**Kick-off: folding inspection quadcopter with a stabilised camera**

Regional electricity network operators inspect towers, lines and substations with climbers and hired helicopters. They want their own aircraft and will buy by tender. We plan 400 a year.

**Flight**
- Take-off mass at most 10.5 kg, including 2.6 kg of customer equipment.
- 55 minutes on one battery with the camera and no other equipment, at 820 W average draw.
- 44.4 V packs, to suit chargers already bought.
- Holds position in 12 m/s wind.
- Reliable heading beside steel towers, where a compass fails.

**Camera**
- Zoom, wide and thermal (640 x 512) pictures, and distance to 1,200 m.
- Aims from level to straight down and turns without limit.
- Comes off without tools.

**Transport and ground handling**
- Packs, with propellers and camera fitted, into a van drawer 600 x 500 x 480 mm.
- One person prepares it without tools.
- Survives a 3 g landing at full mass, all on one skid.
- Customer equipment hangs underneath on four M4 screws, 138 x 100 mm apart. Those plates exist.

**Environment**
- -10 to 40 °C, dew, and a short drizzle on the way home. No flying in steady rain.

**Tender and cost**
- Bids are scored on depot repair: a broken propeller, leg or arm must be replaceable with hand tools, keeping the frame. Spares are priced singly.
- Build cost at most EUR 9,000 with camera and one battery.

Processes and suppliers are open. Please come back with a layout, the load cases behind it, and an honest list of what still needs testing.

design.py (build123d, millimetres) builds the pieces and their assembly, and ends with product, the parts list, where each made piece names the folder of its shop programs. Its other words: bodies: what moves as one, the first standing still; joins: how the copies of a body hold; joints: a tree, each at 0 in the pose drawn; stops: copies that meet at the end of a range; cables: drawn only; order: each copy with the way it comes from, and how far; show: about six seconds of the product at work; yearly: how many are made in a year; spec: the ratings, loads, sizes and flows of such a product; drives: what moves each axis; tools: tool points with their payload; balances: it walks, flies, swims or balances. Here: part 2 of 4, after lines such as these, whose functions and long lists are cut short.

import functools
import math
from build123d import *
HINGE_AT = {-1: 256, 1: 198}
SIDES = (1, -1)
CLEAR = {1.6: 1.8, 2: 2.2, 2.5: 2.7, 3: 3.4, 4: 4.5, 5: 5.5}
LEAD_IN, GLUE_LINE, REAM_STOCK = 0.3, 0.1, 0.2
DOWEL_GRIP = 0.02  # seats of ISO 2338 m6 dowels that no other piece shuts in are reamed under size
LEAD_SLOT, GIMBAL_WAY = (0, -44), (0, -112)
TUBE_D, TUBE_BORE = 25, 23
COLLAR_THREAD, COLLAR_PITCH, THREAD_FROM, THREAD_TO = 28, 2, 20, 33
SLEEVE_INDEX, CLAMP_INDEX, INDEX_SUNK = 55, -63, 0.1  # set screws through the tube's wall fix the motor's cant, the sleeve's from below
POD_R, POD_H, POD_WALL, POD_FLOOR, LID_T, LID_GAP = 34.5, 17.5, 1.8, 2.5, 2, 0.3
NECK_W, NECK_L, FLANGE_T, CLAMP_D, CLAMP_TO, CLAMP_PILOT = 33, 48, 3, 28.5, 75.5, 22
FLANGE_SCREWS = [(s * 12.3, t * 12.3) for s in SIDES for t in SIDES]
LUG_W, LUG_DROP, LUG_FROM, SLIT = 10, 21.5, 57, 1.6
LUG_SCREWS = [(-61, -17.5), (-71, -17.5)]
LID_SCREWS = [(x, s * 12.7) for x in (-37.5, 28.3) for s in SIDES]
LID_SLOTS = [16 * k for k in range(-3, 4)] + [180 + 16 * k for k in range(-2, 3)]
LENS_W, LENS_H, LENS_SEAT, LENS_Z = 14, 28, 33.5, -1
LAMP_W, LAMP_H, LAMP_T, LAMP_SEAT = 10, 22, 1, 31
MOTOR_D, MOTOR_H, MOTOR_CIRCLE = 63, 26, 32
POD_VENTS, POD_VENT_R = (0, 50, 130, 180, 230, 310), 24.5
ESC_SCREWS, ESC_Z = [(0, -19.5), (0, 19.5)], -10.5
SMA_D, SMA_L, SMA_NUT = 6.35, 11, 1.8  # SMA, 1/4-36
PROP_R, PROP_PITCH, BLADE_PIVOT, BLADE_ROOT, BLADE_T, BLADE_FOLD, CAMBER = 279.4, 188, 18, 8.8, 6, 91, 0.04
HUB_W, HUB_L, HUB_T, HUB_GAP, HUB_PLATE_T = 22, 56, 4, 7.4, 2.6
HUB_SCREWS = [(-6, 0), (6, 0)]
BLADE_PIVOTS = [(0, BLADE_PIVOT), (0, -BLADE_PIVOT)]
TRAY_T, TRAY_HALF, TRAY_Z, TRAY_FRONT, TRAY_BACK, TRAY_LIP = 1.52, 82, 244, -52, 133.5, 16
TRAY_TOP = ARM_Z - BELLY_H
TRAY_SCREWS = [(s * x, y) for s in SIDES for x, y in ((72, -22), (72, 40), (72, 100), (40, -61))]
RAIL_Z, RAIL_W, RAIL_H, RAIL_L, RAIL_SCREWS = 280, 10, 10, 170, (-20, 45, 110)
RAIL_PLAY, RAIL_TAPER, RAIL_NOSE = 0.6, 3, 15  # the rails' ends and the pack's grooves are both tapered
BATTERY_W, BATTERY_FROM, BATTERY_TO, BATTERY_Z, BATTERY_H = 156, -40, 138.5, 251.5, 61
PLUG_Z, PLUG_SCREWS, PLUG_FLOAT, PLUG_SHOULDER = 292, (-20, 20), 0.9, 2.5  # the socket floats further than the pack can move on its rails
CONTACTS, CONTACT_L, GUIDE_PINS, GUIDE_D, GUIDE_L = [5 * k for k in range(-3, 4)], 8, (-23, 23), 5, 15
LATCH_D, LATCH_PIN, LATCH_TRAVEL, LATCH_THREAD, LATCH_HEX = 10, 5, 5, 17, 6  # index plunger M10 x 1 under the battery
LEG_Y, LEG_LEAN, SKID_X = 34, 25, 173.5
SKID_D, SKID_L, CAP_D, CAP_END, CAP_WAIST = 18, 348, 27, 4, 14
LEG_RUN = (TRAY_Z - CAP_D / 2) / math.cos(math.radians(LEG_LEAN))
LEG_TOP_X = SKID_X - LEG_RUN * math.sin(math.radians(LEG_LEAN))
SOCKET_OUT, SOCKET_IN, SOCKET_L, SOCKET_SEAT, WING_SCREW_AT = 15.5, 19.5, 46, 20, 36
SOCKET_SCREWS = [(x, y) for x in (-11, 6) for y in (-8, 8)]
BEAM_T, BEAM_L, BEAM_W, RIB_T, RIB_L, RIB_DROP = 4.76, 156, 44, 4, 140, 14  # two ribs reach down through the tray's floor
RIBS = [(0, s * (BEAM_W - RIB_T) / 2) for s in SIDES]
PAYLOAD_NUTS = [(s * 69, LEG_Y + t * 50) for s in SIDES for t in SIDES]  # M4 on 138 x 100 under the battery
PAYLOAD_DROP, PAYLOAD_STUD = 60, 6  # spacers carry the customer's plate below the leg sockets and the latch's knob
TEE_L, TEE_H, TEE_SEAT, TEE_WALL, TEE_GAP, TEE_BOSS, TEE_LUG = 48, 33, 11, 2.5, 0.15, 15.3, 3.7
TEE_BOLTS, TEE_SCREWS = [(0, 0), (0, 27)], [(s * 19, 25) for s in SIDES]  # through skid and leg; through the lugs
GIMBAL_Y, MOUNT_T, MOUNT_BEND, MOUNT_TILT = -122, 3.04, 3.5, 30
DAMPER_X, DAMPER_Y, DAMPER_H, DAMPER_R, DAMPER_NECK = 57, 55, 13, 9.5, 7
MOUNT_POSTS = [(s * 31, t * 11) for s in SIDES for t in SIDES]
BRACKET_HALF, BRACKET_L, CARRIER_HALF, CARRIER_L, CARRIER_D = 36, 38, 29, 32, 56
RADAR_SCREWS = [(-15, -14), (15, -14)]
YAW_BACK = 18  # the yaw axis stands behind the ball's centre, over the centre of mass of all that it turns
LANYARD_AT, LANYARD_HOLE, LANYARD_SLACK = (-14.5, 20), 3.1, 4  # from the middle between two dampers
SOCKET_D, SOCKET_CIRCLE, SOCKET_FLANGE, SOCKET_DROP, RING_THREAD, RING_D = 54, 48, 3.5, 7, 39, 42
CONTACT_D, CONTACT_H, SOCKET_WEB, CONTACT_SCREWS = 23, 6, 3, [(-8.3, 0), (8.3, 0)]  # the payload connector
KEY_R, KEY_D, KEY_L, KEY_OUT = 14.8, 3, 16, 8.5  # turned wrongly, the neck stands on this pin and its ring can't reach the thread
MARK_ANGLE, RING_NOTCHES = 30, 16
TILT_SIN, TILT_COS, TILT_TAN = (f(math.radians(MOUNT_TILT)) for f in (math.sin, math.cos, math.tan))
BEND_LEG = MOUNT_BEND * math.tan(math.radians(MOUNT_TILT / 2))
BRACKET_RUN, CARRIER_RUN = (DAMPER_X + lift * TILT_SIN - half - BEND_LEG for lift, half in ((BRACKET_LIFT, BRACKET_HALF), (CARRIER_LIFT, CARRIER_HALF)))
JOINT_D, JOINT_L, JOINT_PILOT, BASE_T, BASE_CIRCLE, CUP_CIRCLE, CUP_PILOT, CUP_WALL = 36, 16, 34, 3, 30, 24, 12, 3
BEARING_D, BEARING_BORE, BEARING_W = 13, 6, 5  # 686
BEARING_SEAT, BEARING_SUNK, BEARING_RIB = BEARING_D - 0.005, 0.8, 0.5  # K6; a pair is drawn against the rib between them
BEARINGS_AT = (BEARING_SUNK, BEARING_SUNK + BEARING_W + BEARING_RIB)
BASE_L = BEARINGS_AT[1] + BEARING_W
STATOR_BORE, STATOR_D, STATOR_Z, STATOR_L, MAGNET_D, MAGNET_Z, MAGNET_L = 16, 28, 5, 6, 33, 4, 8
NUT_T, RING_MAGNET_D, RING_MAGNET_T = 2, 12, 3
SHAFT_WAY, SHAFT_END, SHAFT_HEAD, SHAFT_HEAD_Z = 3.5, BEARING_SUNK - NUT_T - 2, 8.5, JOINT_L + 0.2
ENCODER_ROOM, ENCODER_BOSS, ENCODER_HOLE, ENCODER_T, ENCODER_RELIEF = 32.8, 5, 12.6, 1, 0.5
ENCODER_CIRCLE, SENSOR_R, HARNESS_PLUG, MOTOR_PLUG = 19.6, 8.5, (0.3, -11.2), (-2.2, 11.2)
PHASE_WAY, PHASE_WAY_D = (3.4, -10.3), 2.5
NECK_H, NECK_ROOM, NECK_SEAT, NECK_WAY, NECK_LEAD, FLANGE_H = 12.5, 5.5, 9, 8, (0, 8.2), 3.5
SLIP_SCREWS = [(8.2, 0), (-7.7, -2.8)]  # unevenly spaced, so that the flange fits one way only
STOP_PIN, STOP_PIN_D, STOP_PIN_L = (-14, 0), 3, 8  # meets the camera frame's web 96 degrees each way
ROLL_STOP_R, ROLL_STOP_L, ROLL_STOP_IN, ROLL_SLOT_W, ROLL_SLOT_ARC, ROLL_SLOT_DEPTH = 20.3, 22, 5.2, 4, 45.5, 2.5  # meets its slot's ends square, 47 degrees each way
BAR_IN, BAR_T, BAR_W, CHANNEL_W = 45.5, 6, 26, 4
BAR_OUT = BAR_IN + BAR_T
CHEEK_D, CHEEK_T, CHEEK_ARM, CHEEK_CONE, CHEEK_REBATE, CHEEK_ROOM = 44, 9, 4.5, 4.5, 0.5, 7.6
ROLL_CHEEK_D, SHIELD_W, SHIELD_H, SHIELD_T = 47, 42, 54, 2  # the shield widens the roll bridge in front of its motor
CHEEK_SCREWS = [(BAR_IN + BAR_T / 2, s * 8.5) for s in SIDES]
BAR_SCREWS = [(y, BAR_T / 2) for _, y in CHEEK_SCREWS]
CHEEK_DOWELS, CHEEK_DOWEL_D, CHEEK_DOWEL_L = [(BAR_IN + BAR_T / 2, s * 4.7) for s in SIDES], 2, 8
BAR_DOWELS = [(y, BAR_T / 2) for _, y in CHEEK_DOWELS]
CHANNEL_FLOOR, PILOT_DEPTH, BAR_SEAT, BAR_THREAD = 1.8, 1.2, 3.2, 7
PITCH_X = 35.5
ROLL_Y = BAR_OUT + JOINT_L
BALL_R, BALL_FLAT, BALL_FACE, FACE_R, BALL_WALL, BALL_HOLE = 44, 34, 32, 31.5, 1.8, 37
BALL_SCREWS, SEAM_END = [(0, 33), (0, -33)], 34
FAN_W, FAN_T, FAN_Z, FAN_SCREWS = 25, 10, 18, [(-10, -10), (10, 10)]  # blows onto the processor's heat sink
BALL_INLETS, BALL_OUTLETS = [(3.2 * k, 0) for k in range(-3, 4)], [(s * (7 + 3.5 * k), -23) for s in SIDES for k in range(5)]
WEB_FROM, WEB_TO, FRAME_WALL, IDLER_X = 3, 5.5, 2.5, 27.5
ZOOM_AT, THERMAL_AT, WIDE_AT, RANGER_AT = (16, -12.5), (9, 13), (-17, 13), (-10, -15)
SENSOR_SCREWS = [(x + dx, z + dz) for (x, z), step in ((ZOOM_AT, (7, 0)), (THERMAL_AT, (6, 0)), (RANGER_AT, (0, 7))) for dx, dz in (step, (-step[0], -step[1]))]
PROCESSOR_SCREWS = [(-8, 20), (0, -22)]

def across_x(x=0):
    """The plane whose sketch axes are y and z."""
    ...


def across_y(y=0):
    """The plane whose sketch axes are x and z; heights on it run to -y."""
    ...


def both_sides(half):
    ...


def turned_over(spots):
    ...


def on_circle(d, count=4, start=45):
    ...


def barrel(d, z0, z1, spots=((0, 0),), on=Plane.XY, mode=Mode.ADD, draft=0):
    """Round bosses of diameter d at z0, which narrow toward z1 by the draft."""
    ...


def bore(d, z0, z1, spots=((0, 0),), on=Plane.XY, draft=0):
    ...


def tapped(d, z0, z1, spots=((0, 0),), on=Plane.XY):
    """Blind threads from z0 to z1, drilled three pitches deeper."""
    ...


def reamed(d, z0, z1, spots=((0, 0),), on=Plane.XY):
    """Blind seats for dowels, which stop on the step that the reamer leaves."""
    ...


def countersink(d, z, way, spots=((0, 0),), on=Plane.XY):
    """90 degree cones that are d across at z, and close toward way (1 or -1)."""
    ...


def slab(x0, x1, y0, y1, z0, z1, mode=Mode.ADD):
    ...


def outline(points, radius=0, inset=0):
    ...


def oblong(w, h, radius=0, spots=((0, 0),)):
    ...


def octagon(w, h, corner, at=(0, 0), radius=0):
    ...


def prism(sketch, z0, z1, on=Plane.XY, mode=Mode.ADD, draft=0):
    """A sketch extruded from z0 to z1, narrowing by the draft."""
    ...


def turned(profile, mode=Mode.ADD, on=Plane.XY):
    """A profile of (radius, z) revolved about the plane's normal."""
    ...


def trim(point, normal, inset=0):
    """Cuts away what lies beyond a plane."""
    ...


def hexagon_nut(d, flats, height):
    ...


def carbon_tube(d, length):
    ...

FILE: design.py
def arm_tube(sy):
    """Drilled in one plane for its two set screws."""
    run = HINGE_AT[sy] - THREAD_TO
    with BuildPart() as tube:
        add(carbon_tube(TUBE_D, run - NECK_L - FLANGE_T))
        bore(3, 0, TUBE_D, [(0, SLEEVE_INDEX - THREAD_TO)], across_y())
        bore(3, 0, -TUBE_D, [(0, run + CLAMP_INDEX)], across_y())
    return tube.part


def make_front_arm_tube():
    return arm_tube(-1)


def make_rear_arm_tube():
    return arm_tube(1)


# Pods. Their pieces have their origin where the arm's axis meets the rotor's.

def clamp_sketch():
    with BuildSketch() as sketch:
        Circle(CLAMP_D / 2)
        with Locations((0, -LUG_DROP / 2)):
            RectangleRounded(LUG_W, LUG_DROP, 1.5)
        fillet([v for v in sketch.vertices() if -14 < v.Y < -13], 3.3)
    return sketch.sketch


def make_tube_clamp():
    seat = -NECK_L - FLANGE_T
    with BuildPart() as clamp:
        prism(clamp_sketch(), seat, -CLAMP_TO, on=across_x())
        slab(seat, -LUG_FROM, -NECK_W / 2, NECK_W / 2, -CLAMP_D / 2 - 2.25, -LUG_DROP, Mode.SUBTRACT)
        prism(oblong(NECK_W, NECK_W, 2), seat, -NECK_L, on=across_x())
        barrel(CLAMP_PILOT - 0.05, -NECK_L, 2 - NECK_L, on=across_x())
        bore(TUBE_D + 0.05, -CLAMP_TO, seat, on=across_x())
        bore(19, -CLAMP_TO, 2 - NECK_L, on=across_x())
        countersink(TUBE_D + 0.85, -CLAMP_TO, 1, on=across_x())
        bore(CLEAR[2.5], seat, -NECK_L, FLANGE_SCREWS, across_x())
        prism(oblong(24, SLIT, SLIT, [(-LUG_FROM - 9, 0)]), -LUG_DROP, -11, mode=Mode.SUBTRACT)
        bore(2.5, -LUG_W, LUG_W, LUG_SCREWS, across_y())
        bore(CLEAR[2.5], -LUG_W, 0, LUG_SCREWS, across_y())
        bore(3, 0, CLAMP_D, [(CLAMP_INDEX, 0)])
    return clamp.part


def pod_sketch():
    with BuildSketch() as sketch:
        Circle(POD_R)
        with Locations((-NECK_L / 2, 0)):
            Rectangle(NECK_L, NECK_W)
        fillet([v for v in sketch.vertices() if -NECK_L + 1 < v.X < 0], 10)
    return sketch.sketch


def pod_pocket():
    """Room for the speed controller and its leads"""
    with BuildSketch() as sketch:
        Circle(POD_R - POD_WALL)
        with Locations((-22, 0)):
            Rectangle(46, 20)
        with Locations((35, 0)):
            Rectangle(20, 50, mode=Mode.SUBTRACT)
        fillet(sketch.vertices(), 5)
        with Locations((24, 0)):
            RectangleRounded(10.5, 18, 5)
    return sketch.sketch


def lamp_recess():
    return oblong(LAMP_W + 0.6, LAMP_H + 0.6, 1.7, [(0, LENS_Z)])


POD_VENT_HOLES = [on_circle(2 * POD_VENT_R, 1, angle)[0] for angle in POD_VENTS]
LAMP_WAY = (0, LENS_Z - 7)


def make_pod():
    top, floor = POD_H - LID_T, POD_FLOOR - POD_H
    with BuildPart() as pod:
        prism(pod_sketch(), -POD_H, top)
        prism(pod_pocket(), floor, top, mode=Mode.SUBTRACT)
        barrel(7, floor, ESC_Z, ESC_SCREWS)
        bore(2.5, -POD_H, ESC_Z, ESC_SCREWS)
        bore(14, -POD_H, floor)
        bore(CLEAR[3], -POD_H, floor, on_circle(MOTOR_CIRCLE))
        bore(7, -POD_H, floor, POD_VENT_HOLES)
        tapped(2, top, top - 5, LID_SCREWS)
        bore(CLAMP_PILOT, -NECK_L, -38, on=across_x())
        tapped(2.5, -NECK_L, 5.7 - NECK_L, FLANGE_SCREWS, across_x())
        slab(LENS_SEAT, POD_R + 1, -12, 12, -POD_H, top, Mode.SUBTRACT)
        prism(lamp_recess(), LAMP_SEAT, POD_R, on=across_x(), mode=Mode.SUBTRACT)
        bore(4, 28, LAMP_SEAT, [LAMP_WAY], across_x())
    return pod.part


@functools.cache
def pod_lid_skin():
    with BuildPart() as skin:
        prism(pod_sketch(), 0, LID_T)
        trim((LID_GAP - NECK_L, 0, 0), (-1, 0, 0))
        barrel(28, LID_T, LID_T + 0.5)
        for angle in LID_SLOTS:
            prism(Rot(0, 0, angle) * oblong(9, 2.6, 1.3, [(22, 0)]), 0, LID_T, mode=Mode.SUBTRACT)
        bore(6.5, 0, LID_T + 0.5)
        bore(CLEAR[2], 0, LID_T, LID_SCREWS)
    return skin.part


def make_pod_lid():
    with BuildPart() as lid:
        add(pod_lid_skin())
        barrel(2.4, 0, -2, [on_circle(2 * (POD_R - POD_WALL) - 2.8, 1, a)[0] for a in (65, 125, 235, 295)], draft=2)  # pegs that centre it
    return lid.part


@functools.cache
def lens_skin():
    with BuildPart() as skin:
        prism(oblong(LENS_W, LENS_H, 2.5), 0, 3, draft=10)
    return skin.part


def lens_room():
    with BuildPart() as room:
        prism(oblong(LENS_W - 3.2, LENS_H - 4, 1.5), 0, 1.5, draft=10)
    return room.part


def make_lamp_lens():
    with BuildPart() as lens:
        add(lens_skin())
        add(lens_room(), mode=Mode.SUBTRACT)
    return lens.part


def make_lamp_board():
    with BuildPart() as board:
        prism(oblong(LAMP_W, LAMP_H, 1.5), 0, LAMP_T)
        bore(2, 0, LAMP_T, [(0, LAMP_WAY[1] - LENS_Z)])
    return board.part


def make_speed_controller():
    with BuildPart() as unit:
        prism(oblong(26, 50, 5), 0, 2)
        prism(oblong(26, 34, 2), 2, 10)
        prism(oblong(1.6, 30, 0, [(3.2 * k, 0) for k in range(-3, 4)]), 7.5, 10, mode=Mode.SUBTRACT)
        bore(CLEAR[2.5], 0, 2, ESC_SCREWS)
    return unit.part


def make_antenna_jack():
    with BuildPart() as jack:
        with BuildSketch():
            RegularPolygon(4.75, 6, major_radius=False)
        extrude(amount=-2)
        barrel(SMA_D, 0, SMA_L)
        slab(-5, 3, -3, 3, -8, -2)
    return jack.part


def make_jack_nut():
    return hexagon_nut(SMA_D, 8, SMA_NUT)


def make_satellite_antenna():
    with BuildPart() as antenna:
        turned([(0, 0), (13, 0), (13, 14), (12, 15), (12, 55), (10.5, 56.5), (0, 56.5)])
        bore(10, 0, 2)
        bore(SMA_D, 0, 9)
    return antenna.part


def make_radio_antenna():
    with BuildPart() as antenna:
        turned([(0, 0), (13, 0), (13, 5), (12, 6), (8, 6), (8, 60), (7, 61), (0, 61)])
        bore(7, 0, 6, on_circle(30, 6))
        bore(10, 0, 2)
        bore(SMA_D, 0, 9)
    return antenna.part


# Rotor drive: z runs from the motor's mounting face toward the propeller.

def make_motor_base():
    with BuildPart() as base:
        turned([(8, 0), (30, 0), (30, 3), (29, 4), (20, 4.5), (11, 4.5), (11, 18), (8, 18)])
        bore(7, 0, 5, POD_VENT_HOLES)
        bore(3, 0, 4.5, on_circle(MOTOR_CIRCLE))
    return base.part


def wound_stator(inner, outer, z, stack, slots, overhang):
    """A laminated core with one coil on each tooth."""
    with BuildPart() as stator:
        barrel(outer, z, z + stack)
        with Locations((0, 0, z + stack / 2)):
            with PolarLocations(outer / 2, slots, 180 / slots):
                Box(3, 0.9, stack, mode=Mode.SUBTRACT)
            with PolarLocations(0.385 * outer, slots):
                Box(0.16 * outer, 1.5 * outer / slots, stack + 2 * overhang)
        bore(inner, z, z + stack)
    return stator.part


def make_motor_stator():
    return wound_stator(22, 55, 7.5, 10, 24, 2)


def make_motor_bell():
    r = MOTOR_D / 2
    with BuildPart() as bell:
        turned([(0, 0.5), (5, 0.5), (5, 1.9), (3.98, 1.9), (3.98, 18.1), (5, 18.1), (5, 18.6), (11, 18.6), (13, 22), (29.5, 21), (29.5, 18), (28, 18), (28, 7), (r, 7), (r, 17.5), (r - 0.7, 18), (r - 0.7, 20.5), (r, 21),
                (r, 22.5), (r - 3, 25), (12, MOTOR_H), (1.99, MOTOR_H), (1.99, MOTOR_H + 3), (0, MOTOR_H + 3)])
        with Locations((0, 0, 19.25)), PolarLocations(r - 1, 12):
            Box(5, 12, 2.3, mode=Mode.SUBTRACT)  # the bell pumps air out here
        bore(11, 20, MOTOR_H, on_circle(41, 6))
        bore(3, MOTOR_H, MOTOR_H - 7, HUB_SCREWS)
    return bell.part


def make_motor_bearing():
    with BuildPart() as bearing:  # 688
        barrel(16, 0, 5)
        bore(8, 0, 5)
        for z in (0, 4.7):
            turned([(5.3, z), (6.9, z), (6.9, z + 0.3), (5.3, z + 0.3)], Mode.SUBTRACT)
    return bearing.part


def make_propeller_hub():
    with BuildPart() as hub:
        prism(oblong(HUB_W, HUB_L, 9), 0, HUB_T)
        prism(oblong(HUB_W, 2 * BLADE_ROOT + 0.4), HUB_T, HUB_T + HUB_GAP)
        bore(4, 0, HUB_T + HUB_GAP)
        bore(CLEAR[3], 0, HUB_T + HUB_GAP, HUB_SCREWS)
        bore(3, 0, HUB_T, BLADE_PIVOTS)
    return hub.part


def make_hub_plate():
    with BuildPart() as plate:
        prism(oblong(HUB_W, HUB_L, 9), 0, HUB_PLATE_T)
        bore(CLEAR[3], 0, HUB_PLATE_T, HUB_SCREWS)
        bore(4.1, 0, HUB_PLATE_T, BLADE_PIVOTS)
    return plate.part


BLADE_ROWS = [(15, 5, 0), (25, 4.8, 0.45), (39, 4.2, 1), (46, 3.7, 1), (45, 3.3, 1), (42, 3, 1), (38, 2.6, 1), (33, 2.3, 1), (28, 1.9, 1), (21, 1.5, 1), (9, 1, 1)]  # chord, thickness, share of the pitch
FOIL = [(0.38, 0.36), (0.1, 0.55), (-0.25, 0.38)], [(-0.25, -0.25), (0.1, -0.45), (0.38, -0.32)]  # shares of chord and thickness, about the camber line


def blade(hand):
    """Spans +x from its pivot; hand 1 lifts when it turns counter-clockwise, seen from above."""
    sections, first, last = [], 10, PROP_R - BLADE_PIVOT
    for k, (chord, thick, share) in enumerate(BLADE_ROWS):
        x = first + (last - first) * k / (len(BLADE_ROWS) - 1)
        twist = share * math.degrees(math.atan(PROP_PITCH / (2 * math.pi * (x + BLADE_PIVOT))))
        nose, tail = (hand * chord / 2, 0), (-hand * chord / 2, 0)
        back, face = ([(hand * u * chord, v * thick + share * CAMBER * chord * (1 - 4 * u * u)) for u, v in side] for side in FOIL)
        with BuildSketch() as foil:
            with BuildLine():
                Spline(nose, *back, tail)
                Spline(tail, *face, nose)
            make_face()
        sections.append((across_x(x).location * Rot(0, 0, hand * twist) * foil.sketch).face())
    with BuildPart() as part:
        loft(sections)
        barrel(2 * BLADE_ROOT, -BLADE_T / 2, BLADE_T / 2)
        slab(0, 14, -BLADE_ROOT, BLADE_ROOT, -BLADE_T / 2, BLADE_T / 2)
        bore(4.1, -BLADE_T, BLADE_T)
    return part.part


def make_ccw_blade():
    return blade(1)


def make_cw_blade():
    return blade(-1)


# Battery bay, behind its front wall

def bend_section(corners, t, radius):
    """A sheet's section; corners are its outer face, which turns left at each bend."""
    with BuildSketch() as sketch:
        with BuildLine():
            FilletPolyline(*corners, radius=radius + t)
            offset(amount=t, side=Side.LEFT)
        make_face()
    return sketch.sketch


TRAY_BEND = 2 * TRAY_T
TRAY_FLAT = TRAY_HALF - TRAY_BEND
FRONT_HALF, FRONT_LIP_HALF, TRAY_RELIEF = TRAY_HALF - TRAY_T - 0.5, 50, 1.5
TRAY_WINDOW, TRAY_WINDOWS = (52, 46, 8), [(s * 34, y) for s in SIDES for y in (-18, 90)]
RIB_SLOT, RIB_SLOTS = (RIB_L + 1.2, RIB_T + 0.8, 0.5), [(x, LEG_Y + y) for x, y in RIBS]
PLUG_HOLE, PAYLOAD_HOLE = 4 + 2 * PLUG_FLOAT, 5.4
LEG_SCREWS = [(s * (LEG_TOP_X + x), LEG_Y + y) for s in SIDES for x, y in SOCKET_SCREWS]


def make_battery_tray():
    top, lip, front = TRAY_TOP - TRAY_Z, TRAY_HALF - TRAY_LIP, TRAY_FRONT + TRAY_BEND
    with BuildPart() as tray:
        prism(bend_section([(-lip, top), (-TRAY_HALF, top), (-TRAY_HALF, 0), (TRAY_HALF, 0), (TRAY_HALF, top), (lip, top)], TRAY_T, TRAY_T), -front - TRAY_RELIEF, -TRAY_BACK, on=across_y())
        prism(bend_section([(TRAY_FRONT, top / 2), (TRAY_FRONT, 0), (0, 0)], TRAY_T, TRAY_T), -TRAY_FLAT + 1, TRAY_FLAT - 1, on=across_x())
        slab(-FRONT_HALF, FRONT_HALF, TRAY_FRONT, TRAY_FRONT + TRAY_T, TRAY_BEND + 2, top - TRAY_BEND - 2)
        prism(bend_section([(TRAY_FRONT + TRAY_T, top / 2), (TRAY_FRONT + TRAY_T, top), (TRAY_FRONT - TRAY_LIP, top)], TRAY_T, TRAY_T), -FRONT_LIP_HALF, FRONT_LIP_HALF, on=across_x())
        prism(oblong(*TRAY_WINDOW, TRAY_WINDOWS), 0, TRAY_T, mode=Mode.SUBTRACT)
        prism(oblong(*RIB_SLOT, RIB_SLOTS), 0, TRAY_T, mode=Mode.SUBTRACT)
        bore(CLEAR[4], 0, TRAY_T, LEG_SCREWS)
        bore(PAYLOAD_HOLE, 0, TRAY_T, PAYLOAD_NUTS)
        bore(4.2, top - TRAY_T, top, TRAY_SCREWS)
        bore(3.2, -TRAY_HALF, TRAY_HALF, [(y, RAIL_Z - TRAY_Z) for y in RAIL_SCREWS], across_x())
        bore(PLUG_HOLE, 0, -TRAY_T, [(x, PLUG_Z - TRAY_Z) for x in PLUG_SCREWS], across_y(TRAY_FRONT))
        bore(LATCH_D + 0.5, 0, TRAY_T, [(0, LEG_Y)])
    return tray.part


def make_battery_rail():
    """z runs along the rail from its middle screw to its tapered end, and x toward the wall."""
    with BuildPart() as rail:
        prism(oblong(RAIL_W, RAIL_H), -RAIL_L / 2, RAIL_L / 2)
        for x, y in ((-1, 0), (0, 1), (0, -1)):
            trim((x * RAIL_W / 2, y * RAIL_H / 2, RAIL_L / 2 - RAIL_NOSE), (x, y, RAIL_TAPER / RAIL_NOSE))
        bore(2.3, -RAIL_W, RAIL_W, [(0, y - RAIL_SCREWS[1]) for y in RAIL_SCREWS], across_x())
    return rail.part


def make_latch_body():
    """The hexagon's underside lies on z = 0, and the pin points to -z."""
    with BuildPart() as body:
        barrel(LATCH_D, -LATCH_THREAD, 0)
        chamfer(body.edges().group_by(Axis.Z)[0], 0.6)
        with BuildSketch():
            RegularPolygon(6.5, 6, major_radius=False)
        extrude(amount=LATCH_HEX)
        bore(LATCH_PIN + 0.06, -LATCH_THREAD, LATCH_HEX)
    return body.part


def make_latch_plunger():
    low, r, h = LATCH_HEX + 0.3, 10.5, 20
    with BuildPart() as plunger:
        barrel(LATCH_PIN, -LATCH_THREAD - LATCH_TRAVEL, low + 1)
        chamfer(plunger.edges().group_by(Axis.Z)[0], 0.4)
        with BuildSketch(Plane.XZ):
            with BuildLine():
                neck = Spline((0.62 * r, low), (0.94 * r, low + 0.55 * h), tangents=((-0.1, 1), (1, 0.9)))
                rim = ThreePointArc(neck @ 1, (r, low + 0.65 * h), (0.93 * r, low + 0.76 * h))
                crown = Spline(rim @ 1, (0, low + h), tangents=((-0.6, 0.5), (-1, 0)))
                Polyline(crown @ 1, (0, low), neck @ 0)
            make_face()
        revolve(axis=Axis.Z)
    return plunger.part


def make_latch_nut():
    return hexagon_nut(LATCH_D, 16, 5)


def make_battery_socket():
    """z runs from the tray's front wall toward the battery. The guide pins enter first; the short middle blade makes last, as the latch drops in."""
    deep = BATTERY_FROM - TRAY_FRONT - TRAY_T
    with BuildPart() as socket:
        prism(oblong(56, 16, 2), 0, deep)
        for x in CONTACTS:
            tip = deep + (CONTACT_L if x else 1.5)
            prism(oblong(1.2, 9, 0, [(x, 0)]), deep, tip - 1)
            prism(oblong(1.2, 9, 0, [(x, 0)]), tip - 1, tip, draft=20)
        barrel(GUIDE_D, deep, deep + CONTACT_L + 1, [(x, 0) for x in GUIDE_PINS])
        barrel(GUIDE_D, deep + CONTACT_L + 1, deep + GUIDE_L, [(x, 0) for x in GUIDE_PINS], draft=15)
        bore(3, 0, 7, [(x, 0) for x in PLUG_SCREWS])
    return socket.part


def make_battery():
    front, floor, plug = across_y(BATTERY_FROM), TRAY_HALF - TRAY_T - RAIL_W - RAIL_PLAY, PLUG_Z - BATTERY_Z
    grooves, guides = [(s * (floor + 10), RAIL_Z - BATTERY_Z - RAIL_PLAY / 2) for s in SIDES], [(x, plug) for x in GUIDE_PINS]
    with BuildPart() as battery:
        prism(octagon(BATTERY_W, BATTERY_H, 3, (0, BATTERY_H / 2)), -BATTERY_FROM, -BATTERY_TO, on=across_y())
        prism(oblong(20, RAIL_H + RAIL_PLAY, 0, grooves), 60, -BATTERY_TO, on=across_y(), mode=Mode.SUBTRACT)
        prism(oblong(20 + 2 * RAIL_TAPER, RAIL_H + RAIL_PLAY + 2 * RAIL_TAPER, 0, grooves), 0, -RAIL_NOSE, on=front, mode=Mode.SUBTRACT, draft=math.degrees(math.atan(RAIL_TAPER / RAIL_NOSE)))
        prism(oblong(1.3, 9.4, 0, [(x, plug) for x in CONTACTS]), 0, -CONTACT_L - 1, on=front, mode=Mode.SUBTRACT)
        bore(GUIDE_D + 0.1, 0, -GUIDE_L - 1, guides, front)
        countersink(GUIDE_D + 1.5, 0, -1, guides, front)
        prism(outline([(BATTERY_FROM, 0), (BATTERY_FROM + 18, 0), (BATTERY_FROM, LATCH_TRAVEL + 1)]), -LATCH_PIN, LATCH_PIN, on=across_x(), mode=Mode.SUBTRACT)  # presses the latch's pin down
        prism(oblong(LATCH_PIN + 4, LATCH_PIN + 0.8, 2, [(0, LEG_Y)]), 0, LATCH_TRAVEL, mode=Mode.SUBTRACT)  # takes the latch's pin
        prism(oblong(96, 36, 8, [(0, BATTERY_TO)]), 34, 44)  # handle
        prism(oblong(80, 12, 4, [(0, BATTERY_TO + 6.5)]), 34, 44, mode=Mode.SUBTRACT)
        barrel(12, 0, -1.5, [(0, 18)], across_y(BATTERY_TO))  # the pack's own switch
    return battery.part


# Legs: z runs up the leg from the tray's floor, x outward.

BEAM_WINDOWS = [(-28, 0), (28, 0)]


def make_leg_beam():
    holes = [(x, y - LEG_Y) for x, y in LEG_SCREWS]
    with BuildPart() as beam:
        prism(oblong(BEAM_L, BEAM_W, 3), 0, BEAM_T)
        prism(oblong(RIB_L, RIB_T, 0, RIBS), 0, -RIB_DROP)
        prism(oblong(32, 14, 7, BEAM_WINDOWS), 0, BEAM_T, mode=Mode.SUBTRACT)
        bore(CLEAR[4], 0, BEAM_T, holes)
        countersink(9, BEAM_T, -1, holes)
        bore(LATCH_D, 0, BEAM_T)
    return beam.part


def make_payload_spacer():
    """Its shoulder lies on z = 0, under the tray, and its stud points up."""
    with BuildPart() as spacer:
        with BuildSketch():
            RegularPolygon(4, 6, major_radius=False)
        extrude(amount=-PAYLOAD_DROP)
        barrel(4, 0, PAYLOAD_STUD)
        tapped(4, -PAYLOAD_DROP, 10 - PAYLOAD_DROP)
    return spacer.part


def make_leg_socket():
    seat = Plane(Rot(0, LEG_LEAN, 0))
    with BuildPart() as socket:
        prism(octagon(SOCKET_OUT + SOCKET_IN, 2 * SOCKET_OUT, 5.5, ((SOCKET_OUT - SOCKET_IN) / 2, 0)), -SOCKET_L, 12)
        split(bisect_by=seat, keep=Keep.BOTTOM)
        bore(TUBE_D + 0.1, -SOCKET_L, -SOCKET_SEAT)
        countersink(TUBE_D + 1.1, -SOCKET_L, 1)
        tapped(4, 0, -11, SOCKET_SCREWS, seat)
        bore(5, -SOCKET_IN, 0, [(0, -WING_SCREW_AT)], across_x())
        bore(CLEAR[5], 0, SOCKET_OUT, [(0, -WING_SCREW_AT)], across_x())
    return socket.part


def make_leg_tube():
    with BuildPart() as tube:
        barrel(TUBE_D, TEE_SEAT - LEG_RUN, -SOCKET_SEAT)
        bore(TUBE_BORE, -LEG_RUN, 0)
        bore(5.1, -TUBE_D, TUBE_D, [(0, -WING_SCREW_AT)], across_x())
        bore(3.2, -TUBE_D, TUBE_D, [(0, TEE_BOLTS[1][1] - LEG_RUN)], across_x())
    return tube.part


def make_wing_screw():
    with BuildPart() as screw:
        barrel(10, 0, 6, draft=9)
        prism(outline(both_sides([(4, 3), (13.5, 5), (13.5, 10), (5, 10), (3, 8)]), 0.8), -2, 2, on=across_y())
        barrel(5, -35, 0)
    return screw.part


def make_skid_tube():
    with BuildPart() as tube:
        add(carbon_tube(SKID_D, SKID_L))
        bore(3.2, -SKID_D, SKID_D, [(0, SKID_L / 2)], across_x())
    return tube.part


@functools.cache
def tee_skin():
    """One half of the T clamp: x along the skid, y up the leg, z away from the split."""
    leg, skid = TUBE_D / 2 + TEE_WALL, SKID_D / 2 + TEE_WALL
    with BuildPart() as skin:
        turned([(0, -TEE_L / 2), (skid - 0.6, -TEE_L / 2), (skid, 0.6 - TEE_L / 2), (skid, TEE_L / 2 - 0.6), (skid - 0.6, TEE_L / 2), (0, TEE_L / 2)], on=across_x())
        turned([(0, -1), (skid - 1, -1), (leg, 1 - TEE_SEAT), (leg, 0.6 - TEE_H), (leg - 0.6, -TEE_H), (0, -TEE_H)], on=across_y())
        prism(oblong(TEE_L - 2, TEE_H - 2, 4, [(0, TEE_H / 2 - 1)]), 0, TEE_LUG, draft=1)
        barrel(7.6, 0, TEE_BOSS, TEE_BOLTS, draft=1)
        split(bisect_by=Plane.XY.offset(TEE_GAP))
        bore(3.2, TEE_GAP, TEE_LUG, TEE_SCREWS, draft=-0.6)
        bore(3.2, SKID_D / 2 - 1, TEE_BOSS, TEE_BOLTS[:1], draft=-0.6)
        bore(3.2, TUBE_D / 2 - 1, TEE_BOSS, TEE_BOLTS[1:], draft=-0.6)
    return skin.part


def tee_room():
    with BuildPart() as room:
        barrel(SKID_D, -TEE_L / 2, TEE_L / 2, on=across_x())
        turned([(0, -2), (7.5, -2), (TUBE_BORE / 2, -TEE_SEAT), (TUBE_D / 2, -TEE_SEAT), (TUBE_D / 2, -TEE_H), (0, -TEE_H)], on=across_y())
    return room.part


def make_tee_half():
    with BuildPart() as half:
        add(tee_skin())
        add(tee_room(), mode=Mode.SUBTRACT)
    return half.part


@functools.cache
def skid_cap_skin():
    r = CAP_D / 2
    with BuildPart() as skin:
        turned([(0, -CAP_END), (r - 1.5, -CAP_END), (r - 0.3, 1.2 - CAP_END), (r, CAP_WAIST), (r - 2, CAP_WAIST + 2), (SKID_D / 2 + 1.2, 32), (0, 32)])
    return skin.part


def skid_cap_room():
    with BuildPart() as room:
        barrel(SKID_D - 0.5, 0, 32)
    return room.part


def make_skid_cap():
    with BuildPart() as cap:
        add(skid_cap_skin())
        add(skid_cap_room(), mode=Mode.SUBTRACT)
    return cap.part


# Damped mount

def wing_sketch(length, run):
    """A wing in its own plane: x runs down from the bend to two damper eyes."""
    reach = run / TILT_COS - BEND_LEG
    half = [(0, length / 2), (4, length / 2), (reach - 5, DAMPER_Y - 4), (reach + 3, DAMPER_Y - 6), (11, length / 2 - 10)]
    with BuildSketch() as sketch:
        add(outline(half + [(x, -y) for x, y in reversed(half)]))
        with Locations((reach, DAMPER_Y), (reach, -DAMPER_Y)):
            Circle(8)
            Circle(DAMPER_NECK / 2, mode=Mode.SUBTRACT)
        with Locations((reach + LANYARD_AT[0], LANYARD_AT[1])):
            Circle(LANYARD_HOLE / 2, mode=Mode.SUBTRACT)
    return sketch.sketch


def winged_plate(half, length, run):
    """A plate whose two wings are bent down; its underside lies on z = 0."""
    bend = Axis((half, 0, -MOUNT_BEND), (0, 1, 0))
    with BuildPart() as plate:
        slab(0, half, -length / 2, length / 2, 0, MOUNT_T)
        revolve(plate.faces().sort_by(Axis.X)[-1], bend, MOUNT_TILT)
        prism(wing_sketch(length, run), 0, MOUNT_T, on=Plane(Pos(half, 0, -MOUNT_BEND) * Rot(0, MOUNT_TILT, 0) * Pos(0, 0, MOUNT_BEND)))
        mirror(about=Plane.YZ)
    return plate.part


BRACKET_WAY = (0, GIMBAL_WAY[1] - GIMBAL_Y - 4)
SOCKET_AT, SOCKET_HOLES = [(0, YAW_BACK)], [(x, YAW_BACK + y) for x, y in on_circle(SOCKET_CIRCLE)]
PLATE_MARK, MARK_D = [(x, YAW_BACK + y) for x, y in on_circle(SOCKET_CIRCLE, 1, MARK_ANGLE - 90)], 2.5  # the neck's mark goes under this one


def make_damper_bracket():
    with BuildPart() as bracket:
        add(winged_plate(BRACKET_HALF, BRACKET_L, BRACKET_RUN))
        bore(CLEAR[3], 0, MOUNT_T, MOUNT_POSTS + RADAR_SCREWS)
        bore(18, 0, MOUNT_T, [BRACKET_WAY])
    return bracket.part


def make_gimbal_plate():
    with BuildPart() as plate:
        add(winged_plate(CARRIER_HALF, CARRIER_L, CARRIER_RUN))
        barrel(CARRIER_D, 0, MOUNT_T, SOCKET_AT)
        bore(RING_THREAD + 0.3, 0, MOUNT_T, SOCKET_AT)
        bore(3.1, 0, MOUNT_T, SOCKET_HOLES)
        bore(MARK_D, 0, MOUNT_T, PLATE_MARK)
    return plate.part


@functools.cache
def damper_skin():
    h, neck, lip = DAMPER_H / 2, DAMPER_NECK / 2, DAMPER_H / 2 + MOUNT_T
    with BuildPart() as skin:
        with BuildSketch(Plane.XZ):
            with BuildLine():
                Polyline((5.5, h), (neck, h), (neck, lip), (5.5, lip), (5.5, lip + 0.8), (2, lip + 2.5), (1.7, lip + 11), (2.3, lip + 12), (1.5, lip + 14), (0, lip + 14),
                         (0, -lip - 2), (4, -lip - 2), (5.5, -lip - 0.8), (5.5, -lip), (neck, -lip), (neck, -h), (5.5, -h))
                ThreePointArc((5.5, -h), (DAMPER_R, 0), (5.5, h))
            make_face()
        revolve(axis=Axis.Z)
    return skin.part


def damper_room():
    """A straight hollow"""
    with BuildPart() as room:
        barrel(4.5, -DAMPER_H / 2 - MOUNT_T - 2, DAMPER_H / 2 - 1, draft=1)
    return room.part


def make_damper():
    with BuildPart() as damper:
        add(damper_skin())
        add(damper_room(), mode=Mode.SUBTRACT)
    return damper.part


def make_lanyard():
    """Hangs slack from the bracket, and catches the gimbal plate before a damper's lip pulls through"""
    top = DAMPER_H / 2 + MOUNT_T
    with BuildPart() as lanyard:
        barrel(1.5, -top - LANYARD_SLACK, top)
        barrel(6, top, top + 4)
        barrel(6, -top - LANYARD_SLACK, -top - LANYARD_SLACK - 4)
    return lanyard.part


def make_obstacle_radar():
    with BuildPart() as radar:
        prism(outline(both_sides([(21, 0), (25.5, 4), (25.5, 13), (15, 24)]), 1), 9, 25, on=across_y())
        prism(octagon(32, 18, 3, (0, 13)), 24, 25, on=across_y(), mode=Mode.SUBTRACT)
        bore(3, 0, 6, RADAR_SCREWS)
    return radar.part


def make_radar_window():
    with BuildPart() as window:
        prism(octagon(32, 18, 3, (0, 13)), 24, 25.5, on=across_y())
        prism(oblong(1, 18, 0, [(0, 13)]), 25.5, 26, on=across_y())
    return window.part


SOCKET_WAY, SOCKET_NOTCH = 11, (9, 12, 1.7, [(0, -5.5)])

def gimbal_socket_blank():
    """z = 0 is the gimbal plate's underside."""
    r, top, seat = RING_THREAD / 2, MOUNT_T + SOCKET_FLANGE, CONTACT_H - SOCKET_DROP
    with BuildPart() as socket:
        turned([(CONTACT_D / 2 + LEAD_IN, -SOCKET_DROP), (r - 0.7, -SOCKET_DROP), (r, 0.7 - SOCKET_DROP), (r, MOUNT_T), (SOCKET_D / 2, MOUNT_T), (SOCKET_D / 2, top - 0.5), (SOCKET_D / 2 - 0.5, top),
                (13, top), (13, seat + SOCKET_WEB), (SOCKET_WAY / 2, seat + SOCKET_WEB), (SOCKET_WAY / 2, seat), (CONTACT_D / 2, seat), (CONTACT_D / 2, LEAD_IN - SOCKET_DROP)])
    return socket.part


def make_gimbal_socket():
    top = MOUNT_T + SOCKET_FLANGE
    with BuildPart() as socket:
        add(gimbal_socket_blank())
        prism(oblong(*SOCKET_NOTCH), -SOCKET_DROP, top, mode=Mode.SUBTRACT)  # clocks the connector
        bore(CLEAR[2], -SOCKET_DROP, top, CONTACT_SCREWS)
        bore(2.5, MOUNT_T, top, on_circle(SOCKET_CIRCLE))
        reamed(KEY_D - DOWEL_GRIP, -SOCKET_DROP, KEY_L - KEY_OUT - SOCKET_DROP, [(0, -KEY_R)])
    return socket.part


def make_payload_connector():
    with BuildPart() as connector:
        barrel(CONTACT_D - 0.1, 0, CONTACT_H)
        bore(SOCKET_WAY, 0, CONTACT_H)
        prism(oblong(SOCKET_NOTCH[0] - 0.2, 4.4, 1.7, [(0, -8.2)]), CONTACT_H, SOCKET_DROP + 3)
        bore(2, CONTACT_H, CONTACT_H - 4.5, CONTACT_SCREWS)
    return connector.part


NOTCH_D, NOTCH_TO = 3.175, -2.4
NOTCHES = on_circle(RING_D + NOTCH_D - 2, RING_NOTCHES, 180 / RING_NOTCHES)


def make_lock_ring():
    """z = 0 is the neck's top."""
    r, lip, thread = RING_D / 2, JOINT_D / 2 + 0.1, RING_THREAD / 2
    with BuildPart() as ring:
        turned([(lip, -4), (r - 1, -4), (r, -3), (r, 5.5), (r - 0.5, 6), (thread, 6), (thread, 0), (thread + 0.1, 0), (thread + 0.1, -2), (lip, -2)])
        bore(NOTCH_D, -4, NOTCH_TO, NOTCHES)
    return ring.part


def board_room():
    """The room for a joint's board, between the four screws of its base."""
    with BuildSketch() as sketch:
        Circle(ENCODER_ROOM / 2)
        with Locations(*on_circle(BASE_CIRCLE)):
            Circle(ENCODER_BOSS / 2, mode=Mode.SUBTRACT)
        fillet([v for v in sketch.vertices() if min(abs(v.X), abs(v.Y)) > 1 and math.hypot(v.X, v.Y) > ENCODER_ROOM / 2 - 0.01], 2)
    return sketch.sketch


NECK_MARK, DIMPLE_D = Plane(Pos(0, 0, -4) * Rot(0, 0, 180 - MARK_ANGLE) * across_x(JOINT_D / 2).location), 1.8


def gimbal_neck_blank():
    r, way, seat = JOINT_D / 2, JOINT_PILOT / 2 + 0.025, CONTACT_D / 2
    with BuildPart() as neck:
        turned([(way, 1), (r, 1), (r, 2 - NECK_H), (r + 0.8, 2 - NECK_H), (r + 0.8, -NECK_H), (seat + LEAD_IN, -NECK_H), (seat, LEAD_IN - NECK_H), (seat, FLANGE_H - NECK_H),
                (NECK_WAY / 2, FLANGE_H - NECK_H), (NECK_WAY / 2, 0), (way, 0)])
    return neck.part


def make_gimbal_neck():
    with BuildPart() as neck:
        add(gimbal_neck_blank())
        prism(board_room(), 0, -NECK_ROOM, mode=Mode.SUBTRACT)
        bore(CLEAR[2], -NECK_H, 0, on_circle(BASE_CIRCLE))
        bore(4.2, -NECK_H, -NECK_SEAT, on_circle(BASE_CIRCLE))
        bore(2, -NECK_H, 0, SLIP_SCREWS)
        bore(6, -NECK_H, 0, [NECK_LEAD])
        bore(KEY_D + 0.1, -NECK_H, -NECK_ROOM, [(-KEY_R, 0)])
        countersink(KEY_D + 1.2, -NECK_H, 1, [(-KEY_R, 0)])
        bore(DIMPLE_D, 0, 0.05 - DIMPLE_D / 2, on=NECK_MARK, draft=45)
    return neck.part


def make_slip_ring():
    with BuildPart() as ring:
        barrel(CONTACT_D - 0.1, -NECK_H, FLANGE_H - NECK_H)
        barrel(10, -NECK_H - 12, -NECK_H)
        bore(5.1, -NECK_H - 10, 0)
        bore(CLEAR[2], -NECK_H, 0, SLIP_SCREWS)
        bore(4.2, -NECK_H, 2.2 - NECK_H, SLIP_SCREWS)
    return ring.part


def make_slip_ring_rotor():
    with BuildPart() as rotor:
        barrel(5, -NECK_H - 9.9, -7)
        barrel(SHAFT_WAY - 0.04, -7, SHAFT_END + 2)
    return rotor.part


# The gimbal's joint

BASE_FLANGE = [(JOINT_PILOT / 2, 0), (JOINT_PILOT / 2, 1), (JOINT_D / 2, 1), (JOINT_D / 2, BASE_T)]
ENCODER_SCREWS = on_circle(ENCODER_CIRCLE, 2, -45)


def board_relief():
    """Keeps the base off the board's underside, except round the bearing and under the two screws."""
    with BuildSketch() as sketch:
        add(board_room())
        Circle(BEARING_D / 2 + 0.6, mode=Mode.SUBTRACT)
        Rectangle(BASE_CIRCLE, ENCODER_BOSS + 0.4, rotation=-45, mode=Mode.SUBTRACT)
    return sketch.sketch


def joint_base_blank():
    tube, seat, rib = STATOR_BORE / 2 - 0.02, BEARING_SEAT / 2, BEARINGS_AT[1]
    with BuildPart() as base:
        turned([(seat + LEAD_IN, 0), *BASE_FLANGE, (tube + 0.5, BASE_T), (tube + 0.5, STATOR_Z), (tube, STATOR_Z), (tube, BASE_L - LEAD_IN), (tube - LEAD_IN, BASE_L),
                (seat + LEAD_IN, BASE_L), (seat, BASE_L - LEAD_IN), (seat, rib), (seat - 0.7, rib), (seat - 0.7, rib - BEARING_RIB), (seat, rib - BEARING_RIB), (seat, LEAD_IN)])
    return base.part


def make_joint_base():
    with BuildPart() as base:
        add(joint_base_blank())
        prism(board_relief(), 0, ENCODER_RELIEF, mode=Mode.SUBTRACT)
        bore(2, 0, BASE_T, on_circle(BASE_CIRCLE) + ENCODER_SCREWS)
        bore(PHASE_WAY_D, 0, BASE_T, [PHASE_WAY])
    return base.part


def make_joint_cup():
    r, seat, floor = JOINT_D / 2, MAGNET_D / 2, JOINT_L - CUP_WALL
    with BuildPart() as cup:
        turned([(seat + LEAD_IN, BASE_T + 0.5), (r, BASE_T + 0.5), (r, JOINT_L - 0.5), (r - 0.5, JOINT_L), (CUP_PILOT / 2, JOINT_L), (CUP_PILOT / 2, JOINT_L + 0.7), (CUP_PILOT / 2 - LEAD_IN, JOINT_L + 1),
                (SHAFT_HEAD / 2, JOINT_L + 1), (SHAFT_HEAD / 2, SHAFT_HEAD_Z), (BEARING_BORE / 2, SHAFT_HEAD_Z), (BEARING_BORE / 2, floor),
                (seat - 1, floor), (seat - 1, MAGNET_Z + MAGNET_L), (seat, MAGNET_Z + MAGNET_L), (seat, BASE_T + 0.5 + LEAD_IN)])
        bore(2, floor, JOINT_L, on_circle(CUP_CIRCLE))
    return cup.part


def make_joint_shaft():
    """Its head holds the cup; the seat under the head is 0.03 tight."""
    r, seat, head, floor = BEARING_BORE / 2, BEARING_BORE / 2 + 0.015, SHAFT_HEAD / 2 - 0.1, JOINT_L - CUP_WALL
    with BuildPart() as shaft:
        turned([(SHAFT_WAY / 2, SHAFT_END), (r - 0.4, SHAFT_END), (r, SHAFT_END + 0.4), (r, floor), (seat, floor + LEAD_IN), (seat, SHAFT_HEAD_Z), (head, SHAFT_HEAD_Z), (head, JOINT_L + 1), (SHAFT_WAY / 2, JOINT_L + 1)])
    return shaft.part


def ring(outer, inner, height):
    with BuildPart() as part:
        barrel(outer, 0, height)
        bore(inner, 0, height)
    return part.part


def make_bearing_outer():
    return ring(BEARING_D, 8.3, BEARING_W)


def make_bearing_inner():
    return ring(8.2, BEARING_BORE, BEARING_W)


def make_bearing_spacer():
    return ring(8, BEARING_BORE + 0.1, JOINT_L - CUP_WALL - BASE_L)


def make_bearing_shim():
    """Between the inner rings, picked a hundredth thinner than the rib: it sets the preload and takes the nut's force."""
    return ring(8, BEARING_BORE + 0.1, BEARING_RIB)


def make_shaft_nut():
    with BuildPart() as nut:
        turned([(BEARING_BORE / 2, 0), (4, 0), (4, NUT_T - 0.3), (3.7, NUT_T), (BEARING_BORE / 2, NUT_T)])
        slab(-4, 4, -0.5, 0.5, NUT_T - 0.8, NUT_T, Mode.SUBTRACT)
    return nut.part


def make_roll_liner():
    return ring(SHAFT_WAY - GLUE_LINE, 3, JOINT_L + 1 - SHAFT_END)


def make_pitch_liner():
    return ring(SHAFT_WAY - GLUE_LINE, 3, JOINT_L + FRAME_WALL + 0.5 - SHAFT_END)


def make_phase_sleeve():
    return ring(PHASE_WAY_D - GLUE_LINE, 1.5, BASE_T + 0.4)


def make_encoder_magnet():
    return ring(RING_MAGNET_D, BEARING_BORE + 0.04, RING_MAGNET_T)


def make_joint_stator():
    return wound_stator(STATOR_BORE, STATOR_D, STATOR_Z, STATOR_L, 12, 1.3)


def make_joint_rotor():
    with BuildPart() as rotor:
        barrel(MAGNET_D - 0.05, MAGNET_Z, MAGNET_Z + MAGNET_L)
        bore(STATOR_D + 0.6, MAGNET_Z, MAGNET_Z + MAGNET_L)
        with Locations((0, 0, MAGNET_Z + MAGNET_L / 2)), PolarLocations(STATOR_D / 2 + 0.5, 14):
            Box(2, 1, MAGNET_L, mode=Mode.SUBTRACT)
    return rotor.part


def make_encoder_board():
    """Its parts face away from the base."""
    with BuildPart() as board:
        with BuildSketch():
            offset(board_room(), -0.3)
        extrude(amount=ENCODER_T)
        bore(ENCODER_HOLE, 0, ENCODER_T)
        bore(CLEAR[2], 0, ENCODER_T, turned_over(ENCODER_SCREWS))
        bore(PHASE_WAY_D, 0, ENCODER_T, turned_over([PHASE_WAY]))
    return board.part


def make_idler_hub():
    """Its stub has no shoulder and slides in the bearing, so that the motor's pair alone locates the ball."""
    tip, r = PITCH_X - IDLER_X, BEARING_BORE / 2 - 0.01
    with BuildPart() as hub:
        turned([(0, 0), *BASE_FLANGE[:3], (JOINT_D / 2, 2.5), (r, 2.5), (r, tip - LEAD_IN), (r - LEAD_IN, tip), (0, tip)])
        bore(SHAFT_WAY, 0, tip)
        bore(2, 0, 2.5, on_circle(BASE_CIRCLE))
        bore(STOP_PIN_D - DOWEL_GRIP, 0, 2.5, [STOP_PIN])
    return hub.part


def cheek(d, shoulders):
    """Carries a joint's base; its arm runs along +x to a bar's end."""
    with BuildPart() as part:
        turned([(0, 1), (d / 2, 1), (d / 2, CHEEK_CONE - CHEEK_T), (d / 2 - CHEEK_CONE, -CHEEK_T), (0, -CHEEK_T)])
        with BuildSketch(Plane.XY.offset(1)) as arm:
            Circle(d / 2)
            with Locations((BAR_OUT / 2, 0)):
                Rectangle(BAR_OUT, BAR_W)
            if shoulders:
                with Locations((d / 4, 0)):
                    Rectangle(d / 2, d)
                fillet([v for v in arm.vertices() if v.X > 1 and abs(v.Y) > d / 2 - 1], 4)
            fillet([v for v in arm.vertices() if 0 < v.X < BAR_IN and abs(abs(v.Y) - BAR_W / 2) < 0.01], 6.4 if shoulders else 12)
        extrude(amount=-1 - CHEEK_ARM)
        bore(JOINT_PILOT + 0.05, 0, 1)
        prism(board_room(), 0, -CHEEK_ROOM, mode=Mode.SUBTRACT)
        prism(oblong(BAR_OUT - 1, CHANNEL_W, CHANNEL_W, [(BAR_OUT / 2 - 0.5, 0)]), 1 - CHEEK_ARM, 1, mode=Mode.SUBTRACT)
        slab(BAR_IN, BAR_OUT, -BAR_W, BAR_W, 1 - CHEEK_REBATE, 1, Mode.SUBTRACT)
        bore(CLEAR[2], -CHEEK_T, 1, on_circle(BASE_CIRCLE) + CHEEK_SCREWS)
        countersink(4.5, -CHEEK_T, 1, on_circle(BASE_CIRCLE))
        countersink(4.5, -CHEEK_ARM, 1, CHEEK_SCREWS)
        bore(CHEEK_DOWEL_D + 0.02, -CHEEK_ARM, 1, CHEEK_DOWELS)
    return part.part


def make_cheek():
    return cheek(CHEEK_D, False)


def make_roll_cheek():
    with BuildPart() as part:
        add(cheek(ROLL_CHEEK_D, True))
        reamed(STOP_PIN_D, 1, 1 - ROLL_STOP_IN, [(-ROLL_STOP_R, 0)])
    return part.part


def bar(reach, both_ways):
    """Screwed to a joint's cup at z = 0; its end at +x takes a cheek, and so does the other if it runs both ways."""
    with BuildPart() as part:
        with BuildSketch() as sketch:
            Circle(JOINT_D / 2)
            with Locations((0 if both_ways else reach / 2, 0)):
                Rectangle(2 * reach if both_ways else reach, BAR_W)
            fillet([v for v in sketch.vertices() if 1 < abs(v.X) < JOINT_D / 2 - 1], 12)
        extrude(amount=BAR_T)
        if both_ways:
            prism(outline(both_sides([(SHIELD_W / 2, -SHIELD_H / 2), (reach, -BAR_W / 2), (reach, BAR_W / 2), (SHIELD_W / 2, SHIELD_H / 2)])), 0, SHIELD_T)
        bore(CUP_PILOT + 0.05, 0, PILOT_DEPTH)
        bore(6, 0, BAR_T)
        prism(oblong(reach + 4, CHANNEL_W, CHANNEL_W, [(reach / 2 + 2, 0)]), CHANNEL_FLOOR, BAR_T, mode=Mode.SUBTRACT)
        bore(CLEAR[2], 0, BAR_T, on_circle(CUP_CIRCLE))
        bore(4.4, BAR_SEAT, BAR_T, on_circle(CUP_CIRCLE))
        for way in SIDES if both_ways else (1,):
            tapped(2, way * reach, way * (reach - BAR_THREAD), BAR_SCREWS, across_x())
            reamed(CHEEK_DOWEL_D, way * reach, way * (reach - CHEEK_DOWEL_L / 2), BAR_DOWELS, across_x())
    return part.part


BRIDGE_REACH, YAW_REACH = PITCH_X - 1 + CHEEK_REBATE, ROLL_Y - YAW_BACK - 1 + CHEEK_REBATE


def make_roll_bridge():
    with BuildPart() as bridge:
        add(bar(BRIDGE_REACH, True))
        with BuildSketch():
            with BuildLine(mode=Mode.PRIVATE):
                path = CenterArc((0, 0), ROLL_STOP_R, 90 - ROLL_SLOT_ARC, 2 * ROLL_SLOT_ARC)
            SlotArc(path, ROLL_SLOT_W)
        extrude(amount=ROLL_SLOT_DEPTH, mode=Mode.SUBTRACT)
    return bridge.part


def make_yaw_arm():
    return bar(YAW_REACH, False)


# The ball: origin at its centre.

FRAME_X, FRAME_FLANGE, FRAME_BOSS, FRAME_WAY, FRAME_WAY_D = JOINT_L - PITCH_X, 25, 17, (-7, 2), 8


def make_camera_frame():
    boss = IDLER_X + BEARING_W
    with BuildPart() as frame:
        prism(outline([(FRAME_X, -27), (-6, -37), (6, -37), (26, -24), (boss, -FRAME_BOSS / 2), (boss, FRAME_BOSS / 2), (26, 22), (6, 37), (-6, 37), (FRAME_X, 27)], 2), 0, WEB_FROM - WEB_TO, on=across_y(WEB_FROM))
        prism(oblong(FRAME_FLANGE, FRAME_FLANGE, 3), FRAME_X, FRAME_X + FRAME_WALL, on=across_x())
        prism(oblong(FRAME_BOSS, FRAME_BOSS, 3), IDLER_X - 1, boss, on=across_x())
        bore(CUP_PILOT + 0.05, FRAME_X, FRAME_X + PILOT_DEPTH, on=across_x())
        bore(5, FRAME_X, FRAME_X + FRAME_WALL, on=across_x())
        bore(CLEAR[2], FRAME_X, FRAME_X + FRAME_WALL, on_circle(CUP_CIRCLE), across_x())
        bore(BEARING_SEAT, IDLER_X, boss, on=across_x())
        bore(BEARING_SEAT + 2 * LEAD_IN, boss, boss - LEAD_IN, on=across_x(), draft=45)
        bore(11, IDLER_X - 0.4, boss, on=across_x())
        bore(CLEAR[2], 0, -10, SENSOR_SCREWS, across_y())
        bore(2.4, 0, -10, BALL_SCREWS, across_y())
        bore(2, 0, -10, PROCESSOR_SCREWS, across_y())
        bore(FRAME_WAY_D, 0, -10, [FRAME_WAY], across_y())
    return frame.part


def make_web_sleeve():
    return ring(FRAME_WAY_D - GLUE_LINE, FRAME_WAY_D - 1, WEB_TO - WEB_FROM + 1)


def ball_hull(inset, face):
    """Half a ball toward +z, with flat sides, and a flat face if it is the front."""
    r = BALL_R - inset
    with BuildPart() as hull:
        with BuildSketch(Plane.XZ):
            with BuildLine():
                if face:
                    edge = Vector(FACE_R - 0.55 * inset, BALL_FACE - inset)
                    tangent = math.degrees(math.atan2(edge.Y, edge.X) - math.acos(r / edge.length))
                    arc = CenterArc((0, 0), r, 0, tangent)
                    Polyline(arc @ 1, edge, (0, edge.Y), (0, 0), (r, 0))
                else:
                    CenterArc((0, 0), r, 0, 90)
                    Polyline((0, r), (0, 0), (r, 0))
            make_face()
        revolve(axis=Axis.Z)
        for side in SIDES:
            trim((side * BALL_FLAT, 0, 0), (side, 0, math.tan(math.radians(1))), inset)
    return hull.part


def ball_seams():
    """Shallow lines over the ball's crown."""
    with BuildPart() as lines:
        for x in (-18, -1.5, 1.5, 18):
            r = math.sqrt(BALL_R ** 2 - x ** 2)
            groove = outline([(x - 0.3, r - 0.45), (x + 0.3, r - 0.45), (x + 0.8, r + 1), (x - 0.8, r + 1)])
            revolve((Rot(-1, 0, 0) * groove).faces(), Axis.X, 50)
        trim((0, SEAM_END, 0), (0, -1, 0.05))
    return lines.part


WINDOWS = [(ZOOM_AT, 21, 17, 14), (THERMAL_AT, 17.5, 14, 11), (WIDE_AT, 11.5, 8.5, 6)]  # place, mouth, glass, opening
RANGER_W, GLASS_SEAT = 10, BALL_FACE - 1.6
RANGER_PANES = [(3.75, 16.5, 4), (-9.25, 5.5, 2.75)]  # receiver and laser: place on the module, height, corner


@functools.cache
def ball_front_skin():
    with BuildPart() as skin:
        add(ball_hull(0, True))
        add(ball_seams(), mode=Mode.SUBTRACT)
        for at, mouth, glass, opening in WINDOWS:
            turned([(0, 28), (opening / 2, 28), (opening / 2, GLASS_SEAT), (glass / 2 + 0.05, GLASS_SEAT), (glass / 2 + 0.05, BALL_FACE - 0.6), (mouth / 2, BALL_FACE), (0, BALL_FACE)], Mode.SUBTRACT, Plane((*at, 0)))
        for y, h, corner in RANGER_PANES:
            for grow, floor in ((0.05, GLASS_SEAT), (-1, 28)):
                prism(oblong(RANGER_W + 2 * grow, h + 2 * grow, corner + grow, [(RANGER_AT[0], RANGER_AT[1] + y)]), floor, BALL_FACE, mode=Mode.SUBTRACT)
    return skin.part


@functools.cache
def ball_front_room():
    with BuildPart() as room:
        add(ball_hull(BALL_WALL, True))
        slab(-40, 40, -40, 40, GLASS_SEAT - 1.2, BALL_FACE, Mode.SUBTRACT)
        barrel(BALL_HOLE, -BALL_R, BALL_R, on=across_x())
        split(bisect_by=Plane.XY)
    return room.part


def ball_front_posts():
    with BuildPart() as posts:
        barrel(4.6, -WEB_FROM, BALL_FACE, BALL_SCREWS, draft=-0.6)
        bore(1.8, -WEB_FROM, 4, BALL_SCREWS, draft=0.5)
    return posts.part


def make_ball_front():
    with BuildPart() as shell:
        add(ball_front_skin())
        add(ball_front_room() - ball_front_posts(), mode=Mode.SUBTRACT)
        add(split(ball_front_posts(), Plane.XY, Keep.BOTTOM, mode=Mode.PRIVATE))
    return shell.part


@functools.cache
def ball_back_skin():
    with BuildPart() as skin:
        add(ball_hull(0, False))
        add(ball_seams(), mode=Mode.SUBTRACT)
        bore(4.8, WEB_TO + 2, BALL_R, BALL_SCREWS, draft=-0.6)
        bore(2.4, WEB_TO, BALL_R, BALL_SCREWS)
        prism(oblong(1.6, 22, 0.8, BALL_INLETS), BALL_R - 7, BALL_R, mode=Mode.SUBTRACT, draft=-1)
        prism(oblong(1.6, 12, 0.8, BALL_OUTLETS), BALL_R - 24, BALL_R, mode=Mode.SUBTRACT, draft=-0.6)
    return skin.part


def fan_duct():
    """From the inlet slots down round the fan's frame, so that it draws only outside air."""
    rim = WEB_TO + FAN_Z + FAN_T - 2
    with BuildPart() as duct:
        prism(oblong(FAN_W + 3.6, FAN_W + 3.6, 3.5), rim, BALL_R, draft=-1)
        prism(oblong(FAN_W + 1.2, FAN_W + 1.2, 2.3), rim, BALL_R, mode=Mode.SUBTRACT, draft=1)
    return duct.part


@functools.cache
def ball_back_room():
    with BuildPart() as room:
        add(ball_hull(BALL_WALL, False))
        bore(7.4, WEB_TO, BALL_R, BALL_SCREWS, draft=-0.6)
        add(fan_duct(), mode=Mode.SUBTRACT)
        barrel(BALL_HOLE, -BALL_R, BALL_R, on=across_x())
        split(bisect_by=Plane.XY)
    return room.part


def make_ball_back():
    with BuildPart() as shell:
        add(ball_back_skin())
        add(ball_back_room(), mode=Mode.SUBTRACT)
    return shell.part


def sensor(w, h, body, lens, screws):
    """A camera module that stands on the frame's web; z runs forward from the ball's centre."""
    with BuildPart() as module:
        prism(oblong(w, h, 2), -WEB_FROM, body)
        barrel(lens, body, GLASS_SEAT - 1.6)
        bore(lens - 3, GLASS_SEAT - 3, GLASS_SEAT)
        bore(2, -WEB_FROM, 1.5, screws)
    return module.part


def make_zoom_camera():
    return sensor(20, 23, 18, 15, [(-7, 0), (7, 0)])


def make_thermal_camera():
    return sensor(21, 21, 20, 14, [(-6, 0), (6, 0)])


def make_rangefinder():
    with BuildPart() as module:
        prism(oblong(9.6, 23, 2), -WEB_FROM, 25)
        for (y, _, _), lens in zip(RANGER_PANES, (8, 3.5)):
            barrel(lens, 25, GLASS_SEAT - 1.6, [(0, y)])
        bore(2, -WEB_FROM, 1.5, [(0, -7), (0, 7)])
    return module.part
